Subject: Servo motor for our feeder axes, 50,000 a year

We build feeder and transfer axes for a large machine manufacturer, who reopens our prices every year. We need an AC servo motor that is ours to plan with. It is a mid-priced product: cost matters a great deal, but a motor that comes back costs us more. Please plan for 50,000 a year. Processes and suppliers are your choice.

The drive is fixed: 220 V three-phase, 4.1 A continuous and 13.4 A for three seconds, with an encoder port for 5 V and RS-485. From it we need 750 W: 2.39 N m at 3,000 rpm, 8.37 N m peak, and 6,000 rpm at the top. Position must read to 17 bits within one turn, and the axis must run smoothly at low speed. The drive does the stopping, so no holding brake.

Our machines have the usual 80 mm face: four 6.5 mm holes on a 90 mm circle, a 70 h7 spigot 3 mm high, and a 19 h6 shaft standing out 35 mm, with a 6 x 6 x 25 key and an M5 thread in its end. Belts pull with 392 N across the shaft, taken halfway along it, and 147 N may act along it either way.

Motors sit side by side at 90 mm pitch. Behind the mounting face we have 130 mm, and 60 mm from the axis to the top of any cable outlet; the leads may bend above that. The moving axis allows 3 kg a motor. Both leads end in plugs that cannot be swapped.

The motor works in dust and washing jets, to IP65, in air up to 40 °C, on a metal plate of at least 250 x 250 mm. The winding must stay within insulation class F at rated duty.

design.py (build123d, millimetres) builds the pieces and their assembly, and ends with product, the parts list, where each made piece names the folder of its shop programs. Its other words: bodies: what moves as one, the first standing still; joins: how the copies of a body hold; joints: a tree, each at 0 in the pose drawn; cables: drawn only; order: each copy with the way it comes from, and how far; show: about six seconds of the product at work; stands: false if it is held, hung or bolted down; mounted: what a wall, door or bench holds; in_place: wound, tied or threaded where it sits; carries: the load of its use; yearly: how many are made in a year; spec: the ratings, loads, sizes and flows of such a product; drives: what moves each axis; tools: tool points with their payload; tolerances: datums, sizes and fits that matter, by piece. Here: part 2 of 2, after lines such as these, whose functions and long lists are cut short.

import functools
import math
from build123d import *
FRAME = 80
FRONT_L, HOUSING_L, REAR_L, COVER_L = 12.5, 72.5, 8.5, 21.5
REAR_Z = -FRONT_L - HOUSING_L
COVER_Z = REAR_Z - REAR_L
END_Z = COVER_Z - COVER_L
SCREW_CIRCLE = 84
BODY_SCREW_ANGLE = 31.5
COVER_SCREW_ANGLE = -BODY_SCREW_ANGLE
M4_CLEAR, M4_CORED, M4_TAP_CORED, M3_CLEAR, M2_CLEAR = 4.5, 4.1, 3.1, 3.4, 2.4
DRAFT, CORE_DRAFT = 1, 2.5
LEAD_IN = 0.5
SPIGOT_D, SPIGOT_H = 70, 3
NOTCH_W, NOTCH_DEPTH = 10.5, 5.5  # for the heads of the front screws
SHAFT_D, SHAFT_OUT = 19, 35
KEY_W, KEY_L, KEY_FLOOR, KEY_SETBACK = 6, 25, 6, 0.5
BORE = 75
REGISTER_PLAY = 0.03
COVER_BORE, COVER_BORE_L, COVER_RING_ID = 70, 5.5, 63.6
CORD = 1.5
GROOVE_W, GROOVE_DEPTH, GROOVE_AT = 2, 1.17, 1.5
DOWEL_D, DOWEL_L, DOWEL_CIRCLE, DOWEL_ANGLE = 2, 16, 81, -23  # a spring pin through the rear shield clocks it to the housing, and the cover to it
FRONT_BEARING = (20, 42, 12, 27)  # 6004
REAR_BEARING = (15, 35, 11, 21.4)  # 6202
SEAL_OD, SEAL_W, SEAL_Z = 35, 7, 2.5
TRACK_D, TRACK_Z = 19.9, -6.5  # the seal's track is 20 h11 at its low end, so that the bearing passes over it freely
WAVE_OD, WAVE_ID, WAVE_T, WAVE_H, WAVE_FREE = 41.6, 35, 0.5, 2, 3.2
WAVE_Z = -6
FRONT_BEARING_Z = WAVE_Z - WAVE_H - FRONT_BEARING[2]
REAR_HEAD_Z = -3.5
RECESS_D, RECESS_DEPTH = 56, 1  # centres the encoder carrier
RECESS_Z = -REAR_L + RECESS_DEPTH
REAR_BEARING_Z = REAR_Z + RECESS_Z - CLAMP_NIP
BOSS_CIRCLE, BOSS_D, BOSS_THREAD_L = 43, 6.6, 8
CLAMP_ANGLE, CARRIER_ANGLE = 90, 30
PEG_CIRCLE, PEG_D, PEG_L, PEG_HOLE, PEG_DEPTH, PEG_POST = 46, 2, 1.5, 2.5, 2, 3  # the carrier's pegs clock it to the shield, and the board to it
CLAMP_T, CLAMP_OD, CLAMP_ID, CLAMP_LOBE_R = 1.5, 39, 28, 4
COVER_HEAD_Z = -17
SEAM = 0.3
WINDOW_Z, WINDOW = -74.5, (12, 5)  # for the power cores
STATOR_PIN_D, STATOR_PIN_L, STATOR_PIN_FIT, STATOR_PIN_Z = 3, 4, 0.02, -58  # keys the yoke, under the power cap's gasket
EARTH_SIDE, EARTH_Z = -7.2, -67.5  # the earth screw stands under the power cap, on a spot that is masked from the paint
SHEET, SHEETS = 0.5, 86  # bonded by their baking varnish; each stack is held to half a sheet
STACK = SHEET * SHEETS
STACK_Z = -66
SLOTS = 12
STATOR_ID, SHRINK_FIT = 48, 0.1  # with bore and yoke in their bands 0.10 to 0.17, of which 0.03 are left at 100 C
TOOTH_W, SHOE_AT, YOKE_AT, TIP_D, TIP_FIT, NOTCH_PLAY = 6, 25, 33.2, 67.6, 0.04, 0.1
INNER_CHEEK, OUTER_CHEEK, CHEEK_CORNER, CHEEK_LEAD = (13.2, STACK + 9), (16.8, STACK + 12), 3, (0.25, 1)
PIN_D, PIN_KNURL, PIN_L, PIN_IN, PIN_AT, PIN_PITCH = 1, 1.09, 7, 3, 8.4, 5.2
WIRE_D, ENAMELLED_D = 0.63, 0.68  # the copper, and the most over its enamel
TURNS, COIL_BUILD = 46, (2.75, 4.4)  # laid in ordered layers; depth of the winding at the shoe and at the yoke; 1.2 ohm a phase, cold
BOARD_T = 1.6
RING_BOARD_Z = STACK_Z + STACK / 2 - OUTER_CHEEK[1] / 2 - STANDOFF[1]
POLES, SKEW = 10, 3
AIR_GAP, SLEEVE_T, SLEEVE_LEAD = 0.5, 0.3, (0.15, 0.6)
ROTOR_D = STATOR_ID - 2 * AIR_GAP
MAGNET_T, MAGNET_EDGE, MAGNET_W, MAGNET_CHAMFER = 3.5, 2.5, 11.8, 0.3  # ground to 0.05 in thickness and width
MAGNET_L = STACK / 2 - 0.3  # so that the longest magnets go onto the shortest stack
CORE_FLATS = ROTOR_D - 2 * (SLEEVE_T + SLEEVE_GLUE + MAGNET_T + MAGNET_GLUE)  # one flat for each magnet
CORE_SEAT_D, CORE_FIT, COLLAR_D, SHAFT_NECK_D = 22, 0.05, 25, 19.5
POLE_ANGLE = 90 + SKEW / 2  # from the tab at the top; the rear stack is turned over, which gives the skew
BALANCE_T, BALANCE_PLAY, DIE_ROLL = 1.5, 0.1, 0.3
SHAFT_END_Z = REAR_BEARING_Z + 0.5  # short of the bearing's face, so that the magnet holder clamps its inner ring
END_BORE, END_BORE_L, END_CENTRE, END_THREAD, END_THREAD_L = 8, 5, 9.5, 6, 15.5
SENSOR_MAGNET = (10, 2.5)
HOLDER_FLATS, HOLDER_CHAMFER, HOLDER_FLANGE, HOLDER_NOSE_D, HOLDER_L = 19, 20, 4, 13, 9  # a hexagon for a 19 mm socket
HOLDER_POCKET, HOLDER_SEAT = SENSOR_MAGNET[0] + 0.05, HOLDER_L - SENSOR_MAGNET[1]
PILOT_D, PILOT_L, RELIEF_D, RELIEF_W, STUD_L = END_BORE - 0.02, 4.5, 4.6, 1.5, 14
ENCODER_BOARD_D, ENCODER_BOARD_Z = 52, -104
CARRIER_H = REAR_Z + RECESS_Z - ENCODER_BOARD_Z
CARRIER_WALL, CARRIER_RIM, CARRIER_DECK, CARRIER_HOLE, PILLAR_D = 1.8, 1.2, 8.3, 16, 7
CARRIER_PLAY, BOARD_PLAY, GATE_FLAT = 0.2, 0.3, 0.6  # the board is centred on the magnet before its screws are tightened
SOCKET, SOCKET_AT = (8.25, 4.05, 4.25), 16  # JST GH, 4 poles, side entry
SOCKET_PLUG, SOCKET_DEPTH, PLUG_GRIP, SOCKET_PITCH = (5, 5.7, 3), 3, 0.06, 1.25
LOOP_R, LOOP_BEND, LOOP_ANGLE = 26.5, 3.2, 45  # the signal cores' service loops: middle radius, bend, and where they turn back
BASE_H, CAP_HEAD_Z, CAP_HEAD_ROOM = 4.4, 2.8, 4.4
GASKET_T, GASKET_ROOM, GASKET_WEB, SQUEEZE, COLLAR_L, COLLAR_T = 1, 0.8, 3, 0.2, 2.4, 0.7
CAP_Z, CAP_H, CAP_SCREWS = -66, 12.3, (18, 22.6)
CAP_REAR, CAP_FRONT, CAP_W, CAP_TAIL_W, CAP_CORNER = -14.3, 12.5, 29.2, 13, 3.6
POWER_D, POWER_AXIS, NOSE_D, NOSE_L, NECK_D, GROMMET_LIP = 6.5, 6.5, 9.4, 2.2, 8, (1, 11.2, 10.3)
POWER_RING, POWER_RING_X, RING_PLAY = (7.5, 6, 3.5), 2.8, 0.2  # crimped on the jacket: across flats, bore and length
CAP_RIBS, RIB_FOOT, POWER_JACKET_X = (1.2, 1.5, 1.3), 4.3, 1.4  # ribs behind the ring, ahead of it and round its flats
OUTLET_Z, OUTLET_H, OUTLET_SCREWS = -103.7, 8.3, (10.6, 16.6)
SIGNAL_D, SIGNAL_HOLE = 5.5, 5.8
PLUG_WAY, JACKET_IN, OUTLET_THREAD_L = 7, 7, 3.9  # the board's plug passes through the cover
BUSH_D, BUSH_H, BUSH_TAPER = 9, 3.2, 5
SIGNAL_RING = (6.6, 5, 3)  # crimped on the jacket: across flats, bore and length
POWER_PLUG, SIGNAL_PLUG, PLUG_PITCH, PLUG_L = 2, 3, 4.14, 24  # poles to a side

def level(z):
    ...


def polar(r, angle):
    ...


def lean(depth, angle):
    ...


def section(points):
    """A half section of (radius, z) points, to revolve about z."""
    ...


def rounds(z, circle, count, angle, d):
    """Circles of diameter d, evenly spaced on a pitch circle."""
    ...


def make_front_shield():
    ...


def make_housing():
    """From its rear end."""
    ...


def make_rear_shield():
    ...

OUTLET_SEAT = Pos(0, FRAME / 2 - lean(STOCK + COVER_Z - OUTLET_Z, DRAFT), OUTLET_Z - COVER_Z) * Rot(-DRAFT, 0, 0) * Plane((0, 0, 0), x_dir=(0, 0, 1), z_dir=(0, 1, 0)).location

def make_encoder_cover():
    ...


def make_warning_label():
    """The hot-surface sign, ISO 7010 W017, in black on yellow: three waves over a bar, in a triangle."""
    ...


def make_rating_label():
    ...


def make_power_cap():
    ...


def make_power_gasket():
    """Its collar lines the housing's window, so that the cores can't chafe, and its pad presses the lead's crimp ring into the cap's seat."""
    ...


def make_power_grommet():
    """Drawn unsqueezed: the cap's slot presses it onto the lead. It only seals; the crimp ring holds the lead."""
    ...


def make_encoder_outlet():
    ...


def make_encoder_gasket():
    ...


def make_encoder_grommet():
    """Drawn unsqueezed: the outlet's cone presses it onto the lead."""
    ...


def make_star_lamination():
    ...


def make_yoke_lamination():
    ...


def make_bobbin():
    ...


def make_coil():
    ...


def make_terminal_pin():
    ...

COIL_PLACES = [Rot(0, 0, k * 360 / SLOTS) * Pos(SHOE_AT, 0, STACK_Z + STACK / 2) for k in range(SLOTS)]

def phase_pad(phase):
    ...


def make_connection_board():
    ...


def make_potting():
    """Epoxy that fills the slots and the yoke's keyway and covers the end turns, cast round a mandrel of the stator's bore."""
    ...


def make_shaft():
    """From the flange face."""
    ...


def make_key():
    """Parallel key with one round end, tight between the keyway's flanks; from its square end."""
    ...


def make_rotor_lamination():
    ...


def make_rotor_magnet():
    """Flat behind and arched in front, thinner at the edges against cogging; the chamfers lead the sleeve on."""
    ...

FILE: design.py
def make_tube(outside, inside, length):
    with BuildPart() as tube:
        with BuildSketch():
            Circle(outside / 2)
            Circle(inside / 2, mode=Mode.SUBTRACT)
        extrude(amount=length)
    return tube.part


def make_balance_plate():
    """The edge that the die rolls faces outward, and leads the sleeve on."""
    with BuildPart() as plate:
        add(make_tube(ROTOR_D - 2 * SLEEVE_T - BALANCE_PLAY, CORE_SEAT_D, BALANCE_T))
        fillet(plate.edges().group_by(Axis.Z)[-1].sort_by(SortBy.RADIUS)[-1], DIE_ROLL)
    return plate.part


def make_rotor_sleeve():
    """Its front end, which goes on first, has a lead-in."""
    outside, inside, length = ROTOR_D / 2, ROTOR_D / 2 - SLEEVE_T, STACK + 2 * BALANCE_T
    with BuildPart() as sleeve:
        revolve(section([(inside, 0), (outside, 0), (outside, length), (inside + SLEEVE_LEAD[0], length), (inside, length - SLEEVE_LEAD[1])]), Axis.Z)
    return sleeve.part


# ---------------------------------------------------------------- Rear bearing and encoder

def clamp_outline():
    with BuildSketch() as plate:
        Circle(CLAMP_OD / 2)
        with PolarLocations(BOSS_CIRCLE / 2, 3):
            Circle(CLAMP_LOBE_R)
        with PolarLocations(BOSS_CIRCLE / 2 + 4, 3, 60):  # clear of the carrier's pillars
            Circle(PILLAR_D / 2 + 4.3, mode=Mode.SUBTRACT)
        fillet([v for v in plate.vertices() if abs(math.hypot(v.X, v.Y) - CLAMP_OD / 2) < 0.01 and abs(v.Y) > 0.01], 2)
        Circle(CLAMP_ID / 2, mode=Mode.SUBTRACT)
        with PolarLocations(BOSS_CIRCLE / 2, 3):
            Circle(M3_CLEAR / 2, mode=Mode.SUBTRACT)
    return plate.sketch


def make_clamp_plate():
    with BuildPart() as plate:
        extrude(clamp_outline(), amount=CLAMP_T)
    return plate.part


def make_magnet_holder():
    """From the face that clamps the rear bearing's inner ring. Its stud screws into the shaft, and its pilot centres it."""
    stud, relief, pilot, pocket, nose = END_THREAD / 2, RELIEF_D / 2, PILOT_D / 2, HOLDER_POCKET / 2, HOLDER_NOSE_D / 2
    flat, corner = HOLDER_FLATS / 2, HOLDER_FLATS / 2 + 2
    bevel = lean(corner - flat, HOLDER_CHAMFER)
    with BuildPart() as holder:
        with BuildSketch(level(-STUD_L)):
            RegularPolygon(flat, 6, major_radius=False)
        extrude(amount=STUD_L + HOLDER_L)
        revolve(section([(0, -STUD_L), (stud - LEAD_IN, -STUD_L), (stud, LEAD_IN - STUD_L), (stud, -PILOT_L - RELIEF_W), (relief, -PILOT_L - RELIEF_W), (relief, -PILOT_L),
                         (pilot - SEAM, -PILOT_L), (pilot, SEAM - PILOT_L), (pilot, 0), (flat - SEAM, 0), (corner, bevel), (corner, HOLDER_FLANGE - bevel),
                         (flat - SEAM, HOLDER_FLANGE), (nose, HOLDER_FLANGE), (nose, HOLDER_L), (pocket + SEAM, HOLDER_L), (pocket, HOLDER_L - SEAM), (pocket, HOLDER_SEAT),
                         (0, HOLDER_SEAT)]), Axis.Z, mode=Mode.INTERSECT)
    return holder.part


def make_encoder_magnet():
    with BuildPart() as magnet:
        Cylinder(SENSOR_MAGNET[0] / 2, SENSOR_MAGNET[1], align=(Align.CENTER, Align.CENTER, Align.MIN))
    return magnet.part


def make_encoder_carrier():
    """From its foot in the rear shield's recess."""
    foot, rim, top = (RECESS_D - CARRIER_PLAY) / 2, (ENCODER_BOARD_D + BOARD_PLAY) / 2, CARRIER_H + CARRIER_RIM
    under, slant = CARRIER_DECK - CARRIER_WALL, lean(CARRIER_H, DRAFT)
    with BuildPart() as carrier:
        revolve(section([(foot - CARRIER_WALL, 0), (foot, 0), (foot, 2), (foot - slant, top), (rim, top), (rim, CARRIER_H), (rim - slant, CARRIER_DECK), (CARRIER_HOLE / 2, CARRIER_DECK),
                         (CARRIER_HOLE / 2, under), (foot - CARRIER_WALL - slant, under)]), Axis.Z)
        extrude(rounds(under, BOSS_CIRCLE, 3, CARRIER_ANGLE, PILLAR_D), amount=-under, taper=DRAFT)
        extrude(rounds(under, BOSS_CIRCLE, 3, CARRIER_ANGLE, PILLAR_D), amount=CARRIER_H - under, taper=DRAFT)
        extrude(rounds(0, BOSS_CIRCLE, 3, CARRIER_ANGLE, M3_CLEAR + slant), amount=CARRIER_H, taper=DRAFT / 2, mode=Mode.SUBTRACT)
        for seat_z, way in ((0, -1), (CARRIER_H, 1)):  # a post with a peg at each end
            extrude(rounds(under, PEG_CIRCLE, 1, 180, PEG_POST), amount=seat_z - under, taper=DRAFT)
            extrude(rounds(seat_z, PEG_CIRCLE, 1, 180, PEG_D), amount=way * PEG_L, taper=3 * DRAFT)
        with Locations(Pos(0, GATE_FLAT - foot, 0) * Rot(-DRAFT, 0, 0)):  # keeps the gate's scar off the recess
            Box(foot, 2, 4 * top, align=(Align.CENTER, Align.MAX, Align.CENTER), mode=Mode.SUBTRACT)
    return carrier.part


def make_encoder_board():
    with BuildPart() as board:
        with BuildSketch():
            Circle(ENCODER_BOARD_D / 2)
            with PolarLocations(BOSS_CIRCLE / 2, 3, CARRIER_ANGLE):
                Circle(3.2 / 2, mode=Mode.SUBTRACT)
            with PolarLocations(PEG_CIRCLE / 2, 1, 180):
                Circle(PEG_HOLE / 2, mode=Mode.SUBTRACT)
        extrude(amount=BOARD_T)
    return board.part


def make_encoder_socket():
    """From the foot of its mouth, which faces +y."""
    with BuildPart() as socket:
        Box(*SOCKET, align=(Align.CENTER, Align.MAX, Align.MIN))
        with Locations((0, 0, 0.6)):
            Box(SOCKET_PLUG[0], SOCKET_DEPTH, SOCKET_PLUG[2], align=(Align.CENTER, Align.MAX, Align.MIN), mode=Mode.SUBTRACT)
    return socket.part


def make_board_plug():
    with BuildPart() as plug:
        with Locations((0, -SOCKET_DEPTH, 0.6)):
            Box(SOCKET_PLUG[0] + PLUG_GRIP, *SOCKET_PLUG[1:], align=(Align.CENTER, Align.MIN, Align.MIN))
        with Locations((0, 0.3, 0.6 + SOCKET_PLUG[2])):  # latch
            Box(3, 2.4, 0.7, align=(Align.CENTER, Align.MIN, Align.MIN))
    return plug.part


# ---------------------------------------------------------------- Standard parts

def ball_track(bearing):
    """Radius of the balls' circle, and of a ball."""
    bore, outside, _, _ = bearing
    return (bore + outside) / 4, (outside - bore) * 0.145


def make_inner_ring(bearing):
    bore, _, width, land = bearing
    circle, ball = ball_track(bearing)
    with BuildPart() as ring:
        add(make_tube(land, bore, width))
        chamfer(ring.edges().filter_by(GeomType.CIRCLE).group_by(SortBy.RADIUS)[0], 0.5)
        with Locations((0, 0, width / 2)):
            Torus(circle, ball + 0.02, mode=Mode.SUBTRACT)
    return ring.part


def make_outer_ring(bearing):
    """With both seals, and its row of balls as one bead"""
    bore, outside, width, land = bearing
    r, race, seal, c = outside / 2, (outside - land + bore) / 2, land / 2 + 0.3, 0.5
    with BuildPart() as ring:
        revolve(section([(seal, c), (race, c), (race, 0), (r - c, 0), (r, c), (r, width - c), (r - c, width), (race, width), (race, width - c), (seal, width - c)]), Axis.Z)
        with Locations((0, 0, width / 2)):
            Torus(*ball_track(bearing))
    return ring.part


def make_shaft_seal():
    """From its air side."""
    r, h, w = TRACK_D / 2, (SEAL_OD - TRACK_D) / 2, SEAL_W
    ring = [(0.93, 0), (1, 0.1), (1, 0.9), (0.93, 1), (0.76, 1), (0.72, 0.95), (0.72, 0.28)]
    lips = [(0.3, 0.28), (0.25, 0.42), (0.3, 0.56), (0.41, 0.62), (0.41, 0.72), (0.36, 0.8), (0.36, 0.88), (0.3, 0.95), (0.23, 0.95), (0, 0.72), (0.205, 0.28), (0.21, 0.18),
            (0, 0.1), (0, 0.04), (0.22, 0)]
    with BuildPart() as seal:
        revolve(section([(r + a * h, b * w) for a, b in ring] + [(r + a * w, b * w) for a, b in lips]), Axis.Z)
    return seal.part


def make_wave_washer():
    """Drawn a little higher than it sits, though not at its free height."""
    wave = (WAVE_H + SQUEEZE - WAVE_T) / 2
    rims = [Edge.make_spline([(*polar(d / 2, a), wave + wave * math.cos(math.radians(3 * a))) for a in range(0, 360, 10)], periodic=True) for d in (WAVE_ID, WAVE_OD)]
    with BuildPart() as washer:
        extrude(Face.make_surface_from_curves(*rims), amount=WAVE_T, dir=(0, 0, 1))
    return washer.part


def make_o_ring(bore):
    with BuildPart() as ring:
        Torus((bore - CORD) / 2, CORD / 2)
    return ring.part


def make_cap_screw(d, length):
    """ISO 4762."""
    head, key = {3: (5.5, 2.5), 4: (7, 3)}[d]
    with BuildPart() as screw:
        revolve(section([(0, -length), (0.38 * d, -length), (d / 2, 0.12 * d - length), (d / 2, 0), (head / 2, 0), (head / 2, 0.9 * d), (head / 2 - 0.1 * d, d), (0, d)]), Axis.Z)
        with BuildSketch(level(d)):
            RegularPolygon(key / 2, 6, major_radius=False)
        extrude(amount=-0.55 * d, mode=Mode.SUBTRACT)
    return screw.part


def make_pan_screw(d, length):
    """ISO 7045."""
    head, high = {2: (4, 1.6), 3: (5.6, 2.4)}[d]
    with BuildPart() as screw:
        revolve(section([(0, -length), (0.38 * d, -length), (d / 2, 0.12 * d - length), (d / 2, 0), (head / 2, 0), (head / 2, high), (0, high)]), Axis.Z)
        fillet(screw.edges().group_by(Axis.Z)[-1], 0.55 * high)
        for turn in (0, 90):
            with BuildSketch(level(high)):
                Rectangle(1.1 * d, 0.3 * d, rotation=turn)
            extrude(amount=-0.6 * high, taper=8, mode=Mode.SUBTRACT)
    return screw.part


def make_dowel_pin(d, length):
    """ISO 2338."""
    with BuildPart() as pin:
        Cylinder(d / 2, length, align=(Align.CENTER, Align.CENTER, Align.MIN))
        chamfer(pin.edges().filter_by(GeomType.CIRCLE), d / 10)
    return pin.part


def make_spring_pin():
    """ISO 8752, as fitted; from its middle."""
    with BuildPart() as pin:
        Cylinder(DOWEL_D / 2, DOWEL_L)
        chamfer(pin.edges().filter_by(GeomType.CIRCLE), 0.45, 0.2)
        Cylinder(DOWEL_D / 2 - 0.4, DOWEL_L, mode=Mode.SUBTRACT)
        Box(0.24, DOWEL_D, DOWEL_L, align=(Align.CENTER, Align.MAX, Align.CENTER), mode=Mode.SUBTRACT)
    return pin.part


def make_crimp_ring(flats, bore, length):
    """As the hexagon die leaves it, sunk into the lead's jacket."""
    with BuildPart() as ring:
        with BuildSketch():
            RegularPolygon(flats / 2, 6, major_radius=False)
            Circle(bore / 2, mode=Mode.SUBTRACT)
        extrude(amount=length)
    return ring.part


LUG_T, LUG_BARREL, LUG_BARREL_L, LUG_REACH, EARTH_SCREW_L = 0.75, 3.3, 4, 4.9, 5
LOCK_OD, LOCK_ID, LOCK_T = 6.2, 3.6, 0.8  # DIN 127 B for M3, pressed flat


def make_lock_washer():
    with BuildPart() as washer:
        add(make_tube(LOCK_OD, LOCK_ID, LOCK_T))
        with Locations(Location((LOCK_OD / 2, 0, LOCK_T / 2), (30, 0, 0))):  # the slanting split
            Box(LOCK_OD / 2, 0.25, 4 * LOCK_T, mode=Mode.SUBTRACT)
    return washer.part


def make_earth_lug():
    """Flag terminal: the barrel lies along x, beside the ring."""
    with BuildPart() as lug:
        with BuildSketch():
            Circle(5.7 / 2)
            Rectangle(LUG_BARREL_L, LUG_REACH - LUG_T / 2, align=(Align.CENTER, Align.MIN))
            Circle(3.2 / 2, mode=Mode.SUBTRACT)
        extrude(amount=LUG_T)
        with BuildSketch(Plane.YZ):
            with Locations((LUG_REACH, LUG_BARREL / 2)):
                Circle(LUG_BARREL / 2)
                Circle(LUG_BARREL / 2 - LUG_T, mode=Mode.SUBTRACT)
        extrude(amount=LUG_BARREL_L / 2, both=True)
    return lug.part


def plug_side(poles):
    return poles * PLUG_PITCH + 1.5


def make_lead_plug(poles):
    """Latching plug with square rows of contacts; the lead enters at the origin, along x."""
    side, grip = plug_side(poles), PLUG_L * 0.6
    with BuildPart() as plug:
        with BuildSketch(Plane.YZ):
            RectangleRounded(side, side, 0.8)
        extrude(amount=grip)
        with BuildSketch(Plane.YZ.offset(grip)):
            with GridLocations(PLUG_PITCH, PLUG_PITCH, poles, poles):
                RectangleRounded(PLUG_PITCH - 0.6, PLUG_PITCH - 0.6, 1)
                Circle(1, mode=Mode.SUBTRACT)
        extrude(amount=PLUG_L - grip)
        with BuildSketch(Plane.XZ):  # latch, which also keys it
            Polygon(*[(x, side / 2 + z) for x, z in ((8, 0), (10, 0), (10, 1.2), (18, 1.2), (18, 0.4), (20, 1.2), (20, 2.2), (3, 2.2), (3, 1.2), (8, 1.2))], align=None)
        extrude(amount=2, both=True)
    return plug.part


# ---------------------------------------------------------------- Places

MOTOR = Plane((0, 0, FRAME / 2), x_dir=(0, 1, 0), z_dir=(1, 0, 0)).location  # the shaft points along +x
CAP_SEAT = Pos(CAP_Z, 0, FRAME)
OUTLET = MOTOR * Pos(0, 0, COVER_Z) * OUTLET_SEAT
DOWN = (0, 0, -1)
LEAD_BEND = 3.1  # bend radius of the leads, in diameters


def run(d, start, heading, *moves):
    """Points and headings along a lead. A move is a straight length, or a new heading to bend to."""
    at, way = Vector(start), Vector(heading).normalized()
    points = [(at, way)]
    for move in moves:
        if isinstance(move, tuple):
            new = Vector(move).normalized()
            for turned in ((way + new).normalized(), new):
                at, way = at + (way + turned) * lean(LEAD_BEND * d, way.get_angle(turned) / 2), turned
                points.append((at, way))
        else:
            at = at + way * move
            points.append((at, way))
    return points


def lead(d, poles, last, *first):
    """A lead that arches over and hangs down behind the motor to its plug."""
    points = run(d, *first, DOWN)
    at = points[-1][0]
    return points + run(d, at, DOWN, at.Z - LEAD_BEND * d - plug_side(poles) / 2, last, 6)[1:]


POWER_LEAD = lead(POWER_D, POWER_PLUG, (-1, 0, 0), (CAP_Z + POWER_JACKET_X, 0, FRAME + POWER_AXIS), (1, 0, 0), CAP_FRONT + NOSE_L - POWER_JACKET_X - 1, (0.5, 0.6, 0.6), 2, (0.7, 0.8, -0.3), 18)
SIGNAL_LEAD = lead(SIGNAL_D, SIGNAL_PLUG, (-1, 0, 0), (OUTLET * Pos(0, 0, -JACKET_IN)).position, (-lean(1, DRAFT), 0, 1), JACKET_IN + OUTLET_H - 1, (0.7, 0, 1), (0.7, 0.8, -0.2), 58)


def ahead(z, turn=0):
    """On the axis, facing the shaft's tip."""
    return MOTOR * Pos(0, 0, z) * Rot(0, 0, turn)


def behind(z, turn=0):
    """On the axis, facing the encoder."""
    return ahead(z, turn) * Rot(0, 180, 0)


def screw_places(z, circle, count, angle, flip):
    return [MOTOR * Pos(*polar(circle / 2, angle + k * 360 / count), z) * Rot(0, flip, 0) for k in range(count)]


def corners(seat, pitch):
    return [seat * Pos(a * pitch[0] / 2, b * pitch[1] / 2, CAP_HEAD_Z) * Rot(0, 0, 45) for a in (-1, 1) for b in (-1, 1)]


LUG = Pos(EARTH_Z, EARTH_SIDE, FRAME)
SOCKET_PLACE = behind(ENCODER_BOARD_Z) * Pos(0, SOCKET_AT, BOARD_T)
GROOVE_MID = GROOVE_AT + GROOVE_W / 2
CORE_PLACES = [behind(STACK_Z + (k + 1) * SHEET) if 2 * k < SHEETS else ahead(STACK_Z + k * SHEET) for k in range(SHEETS)]
MAGNET_ANGLES = [POLE_ANGLE + (row - 1) * SKEW + k * 360 / POLES for row in range(2) for k in range(POLES)]

if __name__ == "__main__":
    star, yoke, core, magnet = make_star_lamination(), make_yoke_lamination(), make_rotor_lamination(), make_rotor_magnet()
    bobbin, coil, pin, balance_plate = make_bobbin(), make_coil(), make_terminal_pin(), make_balance_plate()
    body_screw, cover_screw, clamp_screw, board_screw = make_cap_screw(4, 16), make_cap_screw(4, 25), make_cap_screw(3, 8), make_cap_screw(3, 20)
    cap_screw, outlet_screw, body_ring = make_pan_screw(2, 5), make_pan_screw(2, 6), make_o_ring(BORE + 0.3)
    assembly = Compound(children=[
        ahead(0) * make_front_shield(),  # Front shield-1
        ahead(REAR_Z) * make_housing(),  # Housing-1
        ahead(REAR_Z) * make_rear_shield(),  # Rear shield-1
        ahead(COVER_Z) * make_encoder_cover(),  # Encoder cover-1
        ahead(REAR_Z - REAR_L / 2, DOWEL_ANGLE) * Pos(DOWEL_CIRCLE / 2, 0, 0) * make_spring_pin(),  # Clocking pin-1
        Pos(STATOR_PIN_Z, 0, FRAME - STATOR_PIN_L) * make_dowel_pin(STATOR_PIN_D, STATOR_PIN_L),  # Stator key pin-1
        *[place * body_screw for place in screw_places(-NOTCH_DEPTH, SCREW_CIRCLE, 4, BODY_SCREW_ANGLE, 0)],  # Body screw, thread lock
        *[place * body_screw for place in screw_places(REAR_Z + REAR_HEAD_Z, SCREW_CIRCLE, 4, BODY_SCREW_ANGLE, 180)],  # Body screw, thread lock
        *[place * cover_screw for place in screw_places(COVER_Z + COVER_HEAD_Z, SCREW_CIRCLE, 4, COVER_SCREW_ANGLE, 180)],  # Cover screw, thread lock
        ahead(-FRONT_L - GROOVE_MID) * body_ring,  # Housing O-ring-1
        ahead(REAR_Z + GROOVE_MID) * body_ring,  # Housing O-ring-2
        ahead(COVER_Z - GROOVE_MID) * make_o_ring(COVER_BORE + 0.3),  # Cover O-ring-1
        behind(END_Z) * make_warning_label(),  # Warning label-1
        Pos(REAR_Z + HOUSING_L / 2, FRAME / 2, FRAME / 2) * Rot(-90, 0, 0) * make_rating_label(),  # Rating label-1
        CAP_SEAT * make_power_cap(),  # Power cap-1
        CAP_SEAT * make_power_gasket(),  # Power gasket-1
        CAP_SEAT * make_power_grommet(),  # Power grommet-1
        CAP_SEAT * Plane.YZ.offset(POWER_RING_X).location * Pos(0, POWER_AXIS, 0) * make_crimp_ring(*POWER_RING),  # Power lead crimp ring-1
        OUTLET * make_encoder_outlet(),  # Encoder outlet-1
        OUTLET * make_encoder_gasket(),  # Encoder gasket-1
        OUTLET * Pos(0, 0, GASKET_ROOM) * make_encoder_grommet(),  # Encoder grommet-1
        OUTLET * Pos(0, 0, GASKET_ROOM + BUSH_H) * make_crimp_ring(*SIGNAL_RING),  # Encoder lead crimp ring-1
        *[place * cap_screw for place in corners(CAP_SEAT, CAP_SCREWS)],  # Cap screw, thread lock
        *[place * outlet_screw for place in corners(OUTLET, OUTLET_SCREWS)],  # Outlet screw, thread lock
        *[ahead(STACK_Z + k * SHEET) * star for k in range(SHEETS)],  # Stator star lamination
        *[ahead(STACK_Z + k * SHEET) * yoke for k in range(SHEETS)],  # Stator yoke lamination
        *[MOTOR * place * bobbin for place in COIL_PLACES],  # Bobbin
        *[MOTOR * place * coil for place in COIL_PLACES],  # Stator coil
        *[MOTOR * place * Pos(PIN_AT, side * PIN_PITCH / 2, PIN_IN - OUTER_CHEEK[1] / 2) * pin for place in COIL_PLACES for side in (-1, 1)],  # Terminal pin
        behind(RING_BOARD_Z) * make_connection_board(),  # Connection board-1
        ahead(0) * make_potting(),  # Stator potting-1
        LUG * make_earth_lug(),  # Earth lug-1
        LUG * Pos(0, 0, LUG_T) * make_lock_washer(),  # Earth lock washer-1
        LUG * Pos(0, 0, LUG_T + LOCK_T) * make_pan_screw(3, EARTH_SCREW_L),  # Earth screw-1
        ahead(0) * make_shaft(),  # Shaft-1
        ahead(SHAFT_OUT - KEY_SETBACK) * Pos(0, KEY_FLOOR, 0) * make_key(),  # Key-1
        *[place * core for place in CORE_PLACES],  # Rotor lamination
        *[ahead(STACK_Z + (k // POLES + 0.5) * STACK / 2, angle) * magnet for k, angle in enumerate(MAGNET_ANGLES)],  # Rotor magnet
        ahead(STACK_Z + STACK) * balance_plate,  # Balance plate-1
        behind(STACK_Z) * balance_plate,  # Balance plate-2
        ahead(STACK_Z - BALANCE_T) * make_rotor_sleeve(),  # Rotor sleeve-1
        ahead(FRONT_BEARING_Z) * make_inner_ring(FRONT_BEARING),  # Front bearing inner ring-1
        ahead(FRONT_BEARING_Z) * make_outer_ring(FRONT_BEARING),  # Front bearing outer ring-1
        ahead(WAVE_Z - WAVE_H - SQUEEZE) * make_wave_washer(),  # Wave washer-1
        behind(SEAL_Z) * make_shaft_seal(),  # Shaft seal-1

        ahead(REAR_BEARING_Z) * make_inner_ring(REAR_BEARING),  # Rear bearing inner ring-1
        ahead(REAR_BEARING_Z) * make_outer_ring(REAR_BEARING),  # Rear bearing outer ring-1
        ahead(REAR_BEARING_Z - CLAMP_T, CLAMP_ANGLE) * make_clamp_plate(),  # Clamp plate-1
        *[place * clamp_screw for place in screw_places(REAR_BEARING_Z - CLAMP_T, BOSS_CIRCLE, 3, CLAMP_ANGLE, 180)],  # Clamp screw, thread lock
        behind(REAR_BEARING_Z) * make_magnet_holder(),  # Magnet holder-1
        behind(REAR_BEARING_Z - HOLDER_SEAT) * make_encoder_magnet(),  # Encoder magnet-1
        behind(REAR_Z + RECESS_Z) * make_encoder_carrier(),  # Encoder carrier-1
        behind(ENCODER_BOARD_Z) * make_encoder_board(),  # Encoder board-1
        *[place * board_screw for place in screw_places(ENCODER_BOARD_Z - BOARD_T, BOSS_CIRCLE, 3, CARRIER_ANGLE, 180)],  # Board screw, thread lock
        SOCKET_PLACE * make_encoder_socket(),  # Board socket-1
        SOCKET_PLACE * make_board_plug(),  # Board plug-1
        Pos(POWER_LEAD[-1][0]) * Rot(0, 0, 180) * make_lead_plug(POWER_PLUG),  # Power plug-1
        Pos(SIGNAL_LEAD[-1][0]) * Rot(0, 0, 180) * make_lead_plug(SIGNAL_PLUG),  # Encoder plug-1
    ])


def world(x, y, z):
    return [z, x, y + FRAME / 2]


def wire(d, finish, *points):
    """A core inside the motor, through (x, y, z, heading) about the motor's axis."""
    return {"d": d, "finish": finish, "through": [["frame", world(x, y, z), [way[2], way[0], way[1]]] for x, y, z, way in points]}


def power_core(finish, x, y, *rest):
    """From its place in the end of the lead's jacket."""
    return wire(1.6, finish, (x, FRAME / 2 + POWER_AXIS + y, CAP_Z + POWER_JACKET_X, (0, 0, -1)), *rest)


def through_window(x, rearward):
    return x, FRAME / 2 - 0.7, WINDOW_Z, (0, -1, -rearward)


def onto_pad(phase, way):
    r, angle = phase_pad(phase)
    return (*polar(r, 180 - angle), RING_BOARD_Z - BOARD_T, way)


def signal_core(finish, x):
    """Each pair lies in a loop on its side of the plug, so that the cover can be held clear while the plug goes in or out."""
    side, z = math.copysign(1, x), ENCODER_BOARD_Z - BOARD_T - 0.6 - SOCKET_PLUG[2] / 2
    bend = LOOP_BEND + (abs(x) - SOCKET_PITCH) * 0.8

    def at(r, angle, level_z, heading):
        (px, py), (u, v) = polar(r, angle), polar(1, heading)
        return side * px, py, level_z, (side * u, v, 0)

    out, back, apex = LOOP_R + bend, LOOP_R - bend, LOOP_ANGLE - math.degrees(bend / LOOP_R)
    return wire(0.8, finish, (x * 0.8, FRAME / 2 - JACKET_IN, OUTLET_Z, (0, -1, 0)), at(out, 80, OUTLET_Z, -10), at(out, LOOP_ANGLE, z, LOOP_ANGLE - 90),
                at(LOOP_R, apex, z, LOOP_ANGLE + 180), at(back, LOOP_ANGLE, z, LOOP_ANGLE + 90), at(back, 75, z, 165),
                (x, SOCKET_AT + SOCKET_PLUG[1] - SOCKET_DEPTH, z, (0, -1, 0)))


def copies(name, count, first=1):
    return [f"{name}-{k}" for k in range(first, first + count)]


def made(folder, material, finish, **more):
    return {"folder": folder, "material": material, "finish": finish, **more}


def end_thread(male, start, end):
    return [{"male": male, "d": END_THREAD, "pitch": 1, "from": [0, 0, start], "to": [0, 0, end]}]


def bought(name, material, finish, grams, **more):
    return {"bought": name, "material": material, "finish": finish, "grams": grams, **more}


def put(names, way, travel):
    return {"put": [names] if isinstance(names, str) else names, "from": list(way), "travel": travel}


def outward(angle):
    return [0, *polar(1, angle)]


def stacked(names):
    return [{"put": names[:1]}, *[put(name, FORE, 5) for name in names[1:]]]


FORE, AFT, UP = (1, 0, 0), (-1, 0, 0), (0, 0, 1)
OUTLET_UP = (-math.sin(math.radians(DRAFT)), 0, math.cos(math.radians(DRAFT)))
STARS, YOKES, CORES = copies("Stator star lamination", SHEETS), copies("Stator yoke lamination", SHEETS), copies("Rotor lamination", SHEETS)
BOBBINS, COILS, PINS, MAGNETS = copies("Bobbin", SLOTS), copies("Stator coil", SLOTS), copies("Terminal pin", 2 * SLOTS), copies("Rotor magnet", 2 * POLES)
REGISTER_R = (BORE - REGISTER_PLAY) / 2
PAINT, IRON = "#1c1c1f paint", "electrical steel M400-50A"
CORE_STACKS = {"rear stack": CORES[:SHEETS // 2], "front stack": CORES[SHEETS // 2:]}

product = {
    "name": "AC servo motor, 80 mm frame, 750 W",
    "yearly": 50000,
    "pieces": {
        "Front shield": made("front_shield", "aluminium A380", PAINT),
        "Housing": made("housing", "aluminium 6063-T6", PAINT),
        "Rear shield": made("rear_shield", "aluminium A380", PAINT),
        "Encoder cover": made("encoder_cover", "aluminium A380", PAINT),
        "Warning label": made("warning_label", "PET", "#e3b81e plastic"),
        "Rating label": made("rating_label", "PET", "#b4b6ba plastic"),
        "Power cap": made("power_cap", "PA6-GF30 V0", "black plastic"),
        "Power gasket": made("power_gasket", "rubber FKM", "black rubber"),
        "Power grommet": made("power_grommet", "rubber FKM", "black rubber"),
        "Encoder outlet": made("encoder_outlet", "PA6-GF30 V0", "black plastic"),
        "Encoder gasket": made("encoder_gasket", "rubber FKM", "black rubber"),
        "Encoder grommet": made("encoder_grommet", "rubber FKM", "black rubber"),
        "Stator star lamination": made("star_lamination", IRON, "steel"),
        "Stator yoke lamination": made("yoke_lamination", IRON, "steel"),
        "Bobbin": made("bobbin", "PBT-GF30 V0", "#e8e0c8 plastic"),
        "Connection board": made("connection_board", "FR4", "green"),
        "Shaft": made("shaft", "steel C45", "bright steel", threads=end_thread(False, SHAFT_END_Z + END_BORE_L, SHAFT_END_Z + END_THREAD_L)),
        "Rotor lamination": made("rotor_lamination", IRON, "steel"),
        "Balance plate": made("balance_plate", "brass C260", "brass"),
        "Rotor sleeve": made("rotor_sleeve", "stainless steel 304", "stainless steel"),
        "Clamp plate": made("clamp_plate", "steel DC01", "zinc steel"),
        "Magnet holder": made("magnet_holder", "brass C360", "brass", threads=end_thread(True, -PILOT_L - RELIEF_W, -STUD_L)),
        "Encoder carrier": made("encoder_carrier", "PBT-GF30", "black plastic"),
        "Encoder board": made("encoder_board", "FR4", "green"),
        "Stator coil": bought(f"enamelled copper wire {WIRE_D} mm, at most {ENAMELLED_D} over the enamel, class H, {TURNS} turns", "copper", "copper", 15.1),
        "Terminal pin": bought("terminal pin 1 x 7 with knurled foot, tinned brass", "brass", "tin", 0.05),
        "Stator potting": bought("epoxy potting resin, class F, heat conducting", "epoxy resin", "clear", 33),
        "Rotor magnet": bought(f"arc magnet with flat back, NdFeB N45SH {MAGNET_L:g} x {MAGNET_W} x {MAGNET_T}", "NdFeB", "nickel", 5.9),
        "Encoder magnet": bought("encoder magnet SmCo 10 x 2.5, magnetised across", "SmCo", "nickel", 1.6),
        "Key": bought("parallel key 6 x 6 x 25, form C, steel C45", "steel C45", "bright steel", 6.9),
        "Front bearing inner ring": {"bought": "BEARING 6004", "grams": 21},
        "Front bearing outer ring": {"bought": "BEARING 6004", "grams": 48},
        "Rear bearing inner ring": {"bought": "BEARING 6202", "grams": 13},
        "Rear bearing outer ring": {"bought": "BEARING 6202", "grams": 32},
        "Wave washer": bought(f"wave spring washer for bearing 6004, 41.6 x 35 x 0.5, free {WAVE_FREE} high, 75 N at {WAVE_H}", "spring steel", "bright steel", 1.6, flexible=True),
        "Shaft seal": bought("rotary shaft seal 20 x 35 x 7, type AS, fkm", "rubber FKM", "black rubber", 10),
        "Housing O-ring": {"bought": "ORING 72x1.5", "material": "rubber FKM"},
        "Cover O-ring": {"bought": "ORING 67x1.5", "material": "rubber FKM"},
        "Body screw, thread lock": {"bought": "ISO4762 M4x16", "finish": "blackened steel"},
        "Cover screw, thread lock": {"bought": "ISO4762 M4x25", "finish": "blackened steel"},
        "Cap screw, thread lock": {"bought": "ISO7045 M2x5", "finish": "blackened steel"},
        "Outlet screw, thread lock": {"bought": "ISO7045 M2x6", "finish": "blackened steel"},
        "Clamp screw, thread lock": {"bought": "ISO4762 M3x8"},
        "Board screw, thread lock": {"bought": "ISO4762 M3x20"},
        "Earth screw": {"bought": f"ISO7045 M3x{EARTH_SCREW_L}"},
        "Earth lock washer": bought("spring lock washer M3, DIN 127 B, 3.1 x 6.2 x 0.8", "zinc steel", "zinc steel", 0.11),
        "Earth lug": bought("bare crimp ring terminal M3, flag type, 0.5-1.5 mm2", "copper, tinned", "tin", 0.4),
        "Power lead crimp ring": bought("strain relief crimp ring for a 6.5 mm lead, 3.5 long, tinned brass", "brass", "tin", 0.6),
        "Encoder lead crimp ring": bought("strain relief crimp ring for a 5.5 mm lead, 3 long, tinned brass", "brass", "tin", 0.5),
        "Stator key pin": {"bought": f"ISO2338 {STATOR_PIN_D}x{STATOR_PIN_L}"},
        "Clocking pin": bought("slotted spring pin ISO 8752 2 x 16, heavy duty, 2.82 kN", "spring steel", "oiled spring steel", 0.236, flexible=True),
        "Board socket": bought("board socket JST GH SM04B-GHS-TB, 4 poles, 1 A", "PA6", "#eee8d5 plastic", 0.2),
        "Board plug": bought("latching plug JST GHR-04V-S, 4 poles, 1 A", "PBT", "white plastic", 0.1),
        "Power plug": bought("keyed latching plug, 4 poles, 4.14 pitch, 600 V 9 A", "PA6", "white plastic", 3),
        "Encoder plug": bought("keyed latching plug, 9 poles, 4.14 pitch, signal", "PA6", "white plastic", 5),
    },
    "bodies": {
        "frame": ["Front shield-1"],
        "rotor": ["Shaft-1", "Key-1", *CORES, *MAGNETS, *copies("Balance plate", 2), "Rotor sleeve-1", "Front bearing inner ring-1", "Rear bearing inner ring-1",
                  "Magnet holder-1", "Encoder magnet-1"],
    },
    "joins": [
        *[[a, b, "glue"] for stack in (STARS, YOKES, *CORE_STACKS.values()) for a, b in zip(stack, stack[1:])],
        *[[star, yoke, "press"] for star, yoke in zip(STARS, YOKES)],
        *[[yoke, "Housing-1", "press"] for yoke in YOKES],  # shrunk on at 200 C, and tight up to 135 C; the key pin backs it up
        ["Stator key pin-1", "Housing-1", "press"],
        ["Clocking pin-1", "Rear shield-1", "press"],
        *[[pin, BOBBINS[k // 2], "press"] for k, pin in enumerate(PINS)],
        *[[pin, COILS[k // 2], "solder"] for k, pin in enumerate(PINS)],
        *[[pin, "Connection board-1", "solder"] for pin in PINS],
        *[[coil, bobbin, "tie"] for coil, bobbin in zip(COILS, BOBBINS)],  # wound on it; the turns are drawn as one block
        *[["Stator potting-1", piece, "glue"] for piece in ("Housing-1", *COILS)],  # it also wets the bobbins and both stacks
        *[[piece, "Shaft-1", "press"] for piece in (*CORES, *copies("Balance plate", 2), "Key-1", "Front bearing inner ring-1", "Rear bearing inner ring-1")],
        *[["Rotor sleeve-1", piece, "glue"] for piece in (*copies("Balance plate", 2), *MAGNETS)],  # each magnet is first glued into its seat, across 43 sheets
        ["Encoder magnet-1", "Magnet holder-1", "glue"],
        ["Shaft seal-1", "Front shield-1", "press"],  # drawn as fitted; its rubber rim is 0.3 larger
        ["Board socket-1", "Encoder board-1", "solder"],
        ["Board plug-1", "Board socket-1", "press"],  # held by its contacts and a latch
        ["Warning label-1", "Encoder cover-1", "glue"],
        ["Rating label-1", "Housing-1", "glue"],
    ],
    "joints": [{"name": "shaft", "type": "hinge", "on": "frame", "moves": "rotor", "at": world(0, 0, 0), "axis": list(FORE)}],
    # The motor is all twelve coils on their iron and all twenty magnets, named by one of each; speed is the rated 3,000 rpm, of 6,000 at most
    "drives": [{"joint": "shaft", "by": ["Stator coil-1", "Rotor magnet-1"], "rated": 2.39, "peak": 8.37, "speed": 3000 * 6, "brake": False}],
    "tools": [{"on": "Shaft-1", "at": world(0, 0, SHAFT_OUT / 2), "payload_kg": 40}],  # no payload, but the rated 392 N across the shaft
    # Rails, all from the drive in its cabinet, which also holds the stop circuit:
    #   220 V three-phase, 4.1 A rated and 13.4 A peak: power plug, power lead 4 x 0.75 mm2, cores U, V and W, connection board, twelve coils in star
    #   protective earth: power plug, green-yellow core, earth lug on bare metal of the housing, under the power cap
    #   5 V, 0.1 A, and RS-485: encoder plug, shielded lead 2 x 2 x 0.14 mm2, board plug, encoder board
    # There is no brake and no fan. Outside the caps each lead is drawn as its jacket alone, and the encoder lead's shield is earthed at the drive
    "cables": [
        {"d": POWER_D, "finish": "black rubber", "through": [["frame", list(at), list(way)] for at, way in POWER_LEAD]},
        {"d": SIGNAL_D, "finish": "black rubber", "through": [["frame", list(at), list(way)] for at, way in SIGNAL_LEAD]},
        # Two terminal pins stand under the window: W passes between them and U and V outside them, so that no core lies on a pin's tip
        power_core("red plastic", -1.1, -1.1, (-3.5, FRAME / 2 + 4.5, CAP_Z - 5.5, (-0.5, -0.6, -1)), through_window(-4.2, 0), (-8, 31.5, -78, (-1, -0.8, -0.6)),
                   (-15, 26.5, -79, (-1, -0.5, 0.1)), onto_pad("U", (-0.3, -0.15, 1))),
        power_core("black plastic", -1.1, 1.1, through_window(0, 0.4), (1.2, 31.5, -78.5, (0.7, -1, -0.4)), (14, 24, -79, (1, -0.7, 0)), (25, 11.5, -79, (1, -0.8, 0.1)),
                   onto_pad("W", (0.3, -0.2, 1))),
        power_core("blue plastic", 1.1, -1.1, through_window(3.8, 0.2), (9, 31.5, -79, (1, -0.8, -0.2)), (18, 25, -79, (1, -0.7, 0.2)), onto_pad("V", (0.3, -0.2, 1))),
        # The earth core stays in the cap: it curls over the window and back into its lug
        power_core("#7fb030 plastic", 1.1, 1.1, (2.5, FRAME / 2 + 9.4, CAP_Z - 5.3, (-0.1, -0.1, -1)), (-0.2, FRAME / 2 + 6.4, CAP_Z - 9.1, (-0.6, -0.9, 0)),
                   (EARTH_SIDE + LUG_REACH, FRAME / 2 + LUG_BARREL / 2, EARTH_Z - LUG_BARREL_L / 2, (0, -0.1, 1))),
        *[signal_core(f"{colour} plastic", (k - 1.5) * SOCKET_PITCH) for k, colour in enumerate(("red", "black", "blue", "yellow"))],
    ],
    "order": [
        # The varnished sheets are counted onto a mandrel, pressed and baked into stacks
        *[{"group": name, "steps": stacked(sheets)} for name, sheets in {"star": STARS, "yoke": YOKES, **CORE_STACKS}.items()],
        *[{"group": f"coil {k + 1}", "steps": [{"put": [BOBBINS[k]]}, put(PINS[2 * k:2 * k + 2], AFT, 10), {"put": [COILS[k]], "in_place": "wound"}]} for k in range(SLOTS)],
        {"group": "housing", "steps": [{"put": ["Housing-1"]}, put("Stator key pin-1", UP, 10)]},
        {"group": "stator", "steps": [
            {"put": ["@star"]},
            *[put(f"@coil {k + 1}", outward(k * 360 / SLOTS), 20) for k in range(SLOTS)],
            put("@yoke", FORE, 55), put("Connection board-1", AFT, 12), put("@housing", AFT, 75),
            {"put": ["Stator potting-1"], "in_place": "poured"}]},
        {"group": "rear shield", "steps": [
            {"put": ["Rear shield-1"]}, put("Clocking pin-1", AFT, 20), put("Housing O-ring-2", FORE, 10), put("Cover O-ring-1", AFT, 10),
            put(["Rear bearing inner ring-1", "Rear bearing outer ring-1"], AFT, 25), put("Clamp plate-1", AFT, 15), put(copies("Clamp screw, thread lock", 3), AFT, 15)]},
        {"group": "magnet holder", "steps": [{"put": ["Magnet holder-1"]}, put("Encoder magnet-1", AFT, 10)]},
        {"group": "rotor", "steps": [
            {"put": ["Shaft-1"]}, put("Balance plate-1", AFT, 80), put("@front stack", AFT, 80), put("@rear stack", AFT, 60),
            *[put(magnet, outward(angle), 12) for magnet, angle in zip(MAGNETS, MAGNET_ANGLES)],
            put("Balance plate-2", AFT, 40), put("Rotor sleeve-1", AFT, 80),
            # Both bearings are pressed on by their inner rings, with the shaft backed at its other end; the rear one brings its shield with it
            put(["Front bearing inner ring-1", "Front bearing outer ring-1"], FORE, 60), put("@rear shield", AFT, 25),
            put("@magnet holder", AFT, 20)]},  # screwed in with a 19 mm socket and thread lock, against the shaft's keyway
        {"group": "encoder", "steps": [{"put": ["Encoder board-1"]}, put("Board socket-1", AFT, 10)]},
        {"put": ["Front shield-1"]},
        put("Housing O-ring-1", AFT, 12), put("Wave washer-1", AFT, 20), put("@stator", AFT, 20), put(copies("Body screw, thread lock", 4), FORE, 25),
        # The power lead comes with grommet, crimp ring and lug on it; its phases are soldered on through the open rear end
        put("Power gasket-1", UP, 10), put("Earth lug-1", UP, 10), put("Earth lock washer-1", UP, 10), put("Earth screw-1", UP, 15),
        {"group": "power cap", "steps": [{"put": ["Power cap-1"]}, put("Power grommet-1", DOWN, 15), put("Power lead crimp ring-1", DOWN, 15)]},
        put("@power cap", UP, 15), put(copies("Cap screw, thread lock", 4), UP, 20),
        put("@rotor", AFT, 125), put(copies("Body screw, thread lock", 4, 5), AFT, 25),  # lowered between centres, against the magnets' pull
        put("Encoder carrier-1", AFT, 20), put("@encoder", AFT, 10), put(copies("Board screw, thread lock", 3), AFT, 25), put("Board plug-1", UP, 12),
        put("Encoder cover-1", AFT, 25), put(copies("Cover screw, thread lock", 4), AFT, 30),  # the cover slides along the lead, which the outlet then holds by its crimp ring
        put("Encoder gasket-1", OUTLET_UP, 10), put("Encoder grommet-1", OUTLET_UP, 10), put("Encoder lead crimp ring-1", OUTLET_UP, 10), put("Encoder outlet-1", OUTLET_UP, 15),
        put(copies("Outlet screw, thread lock", 4), OUTLET_UP, 15),
        put("Shaft seal-1", FORE, 45),  # over a sleeve that covers the keyway and the hub's shoulder
        put("Key-1", UP, 12), put("Warning label-1", AFT, 10), put("Rating label-1", (0, 1, 0), 10),
        put(["Power plug-1", "Encoder plug-1"], UP, 20),
    ],
    "show": [
        {"move": {"shaft": 90}, "seconds": 0.6}, {"move": {"shaft": 180}, "seconds": 0.6}, {"move": {"shaft": 360}, "seconds": 0.8},
        {"move": {"shaft": 1440}, "seconds": 2, "steady": True}, {"move": {"shaft": 0}, "seconds": 2},
    ],
    "carries": [{"on": ["Shaft-1"], "newtons": 392}, {"on": ["Shaft-1"], "newtons": 147, "way": list(AFT)}],
    "tolerances": {
        "Front shield": {"general": "ISO 2768-mK", "datums": [[FRAME / 2 - 1, 0, -FRONT_L], [REGISTER_R, 0, -FRONT_L - 1]], "features": [
            {"at": [REGISTER_R, 0, -FRONT_L - 1], "size": "h6", "ra": 1.6},
            {"at": [SPIGOT_D / 2, 0, 1], "size": "h7", "position": 0.04},
            {"at": [FRONT_BEARING[1] / 2, 0, FRONT_BEARING_Z + 5], "size": "H7", "position": 0.02, "ra": 0.8},
            {"at": [SEAL_OD / 2, 0, -1], "size": "H8", "position": 0.05, "ra": 1.6},
            {"at": [REGISTER_R - GROOVE_DEPTH, 0, -FRONT_L - GROOVE_MID], "size": "h9", "ra": 1.6},
            {"at": [FRAME / 2 - 2, 0, 0], "place": 0.05}, {"at": [WAVE_OD / 2 - 2, 0, WAVE_Z], "place": 0.05}]},
        # One bore, M7, takes the stator and both registers
        "Housing": {"general": "ISO 2768-mK", "datums": [[FRAME / 2 - 1.2, 0, HOUSING_L], [BORE / 2, 0, HOUSING_L / 2]], "features": [
            {"at": [BORE / 2, 0, HOUSING_L / 2], "size": [-0.03, 0], "ra": 1.6},
            {"at": [BORE / 2, 0, GROOVE_MID], "size": [-0.03, 0], "position": 0.02, "ra": 1.6},
            {"at": [0, FRAME / 2 - 1, STATOR_PIN_Z - REAR_Z], "size": "H7"},
            {"at": [FRAME / 2 - 1.2, 0, 0], "place": 0.05}]},
        "Rear shield": {"general": "ISO 2768-mK", "datums": [[FRAME / 2 - 1, 0, 0], [REGISTER_R, 0, 1]], "features": [
            {"at": [REGISTER_R, 0, 1], "size": "h6", "ra": 1.6},
            {"at": [REAR_BEARING[1] / 2, 0, RECESS_Z + 5], "size": "H7", "position": 0.03, "ra": 0.8},
            {"at": [(COVER_BORE - REGISTER_PLAY) / 2, 0, -REAR_L - 1], "size": "h8", "position": 0.05, "ra": 1.6},
            {"at": [REGISTER_R - GROOVE_DEPTH, 0, GROOVE_MID], "size": "h9", "ra": 1.6},
            {"at": [(COVER_BORE - REGISTER_PLAY) / 2 - GROOVE_DEPTH, 0, -REAR_L - GROOVE_MID], "size": "h9", "ra": 1.6},
            {"at": [RECESS_D / 2, 0, RECESS_Z - 0.3], "size": "H9", "position": 0.05},
            {"at": [REAR_BEARING[1] / 2 - 1.5, 0, REAR_BEARING_Z - REAR_Z + REAR_BEARING[2]], "place": 0.03}, {"at": [0, RECESS_D / 2 - 1, RECESS_Z], "place": 0.03}]},
        "Encoder cover": {"general": "ISO 2768-mK", "datums": [[FRAME / 2 - 2, 0, 0], [COVER_BORE / 2, 0, -GROOVE_MID]], "features": [
            {"at": [COVER_BORE / 2, 0, -GROOVE_MID], "size": "H8", "ra": 1.6}]},
        "Shaft": {"general": "ISO 2768-mK", "datums": [[FRONT_BEARING[0] / 2, 0, FRONT_BEARING_Z + 5], [COLLAR_D / 2 - 1, 0, FRONT_BEARING_Z]], "features": [
            {"at": [SHAFT_D / 2, 0, SHAFT_OUT / 2], "size": "h6", "position": 0.02, "ra": 0.8},
            {"at": [TRACK_D / 2, 0, 0], "size": "h7", "position": 0.02, "ra": 0.4},
            {"at": [FRONT_BEARING[0] / 2, 0, FRONT_BEARING_Z + 5], "size": "h5", "ra": 0.4},
            {"at": [(CORE_SEAT_D + CORE_FIT) / 2, 0, STACK_Z + STACK / 2], "size": "h6", "position": 0.02, "ra": 0.8},
            {"at": [REAR_BEARING[0] / 2, 0, REAR_BEARING_Z + 5], "size": "h5", "position": 0.01, "ra": 0.4},
            {"at": [END_BORE / 2, 0, SHAFT_END_Z + 3], "size": "H8", "position": 0.04},
            {"at": [SHAFT_NECK_D / 2 - 1, 0, REAR_BEARING_Z + REAR_BEARING[2]], "place": 0.1}]},
        "Magnet holder": {"general": "ISO 2768-mK", "datums": [[HOLDER_FLATS / 2 - 1, 0, 0], [PILOT_D / 2, 0, -2]], "features": [
            {"at": [PILOT_D / 2, 0, -2], "size": "h8"}, {"at": [HOLDER_POCKET / 2, 0, HOLDER_SEAT + 1], "size": "H9", "position": 0.05}]},
        # Lamination dies are of ground carbide
        "Stator yoke lamination": {"general": "ISO 2768-fH", "datums": [[BORE / 2 - 1, 0, 0], [(BORE + SHRINK_FIT) / 2, 0, SHEET / 2]], "features": [
            {"at": [(BORE + SHRINK_FIT) / 2, 0, SHEET / 2], "size": [0, 0.04]}]},
        "Stator star lamination": {"general": "ISO 2768-fH", "datums": [[SHOE_AT + 2, 0, 0], [STATOR_ID / 2, 0, SHEET / 2]], "features": [
            {"at": [STATOR_ID / 2, 0, SHEET / 2], "size": "JS10"}]},
        "Rotor lamination": {"general": "ISO 2768-fH", "datums": [[CORE_FLATS / 2 - 1, 0, 0], [CORE_SEAT_D / 2, 0, SHEET / 2]], "features": [
            {"at": [CORE_SEAT_D / 2, 0, SHEET / 2], "size": [-0.04, 0.02]}]},
    },
    "stands": False,
    "mounted": ["Front shield-1"],
    "spec": {
        "grams": 2120,
        "volts": 220, "watts": 750, "ip": 65, "rpm": 6000,
        "ambient": 100,  # round the boards, inside the case, at rated duty in air of 40 C
        "mates": [["Front shield-1", "PCD 90"], ["Shaft-1", "M5"]],
        "loads": [{"joint": "shaft", "newton_metres": 8.37}],
    },
}
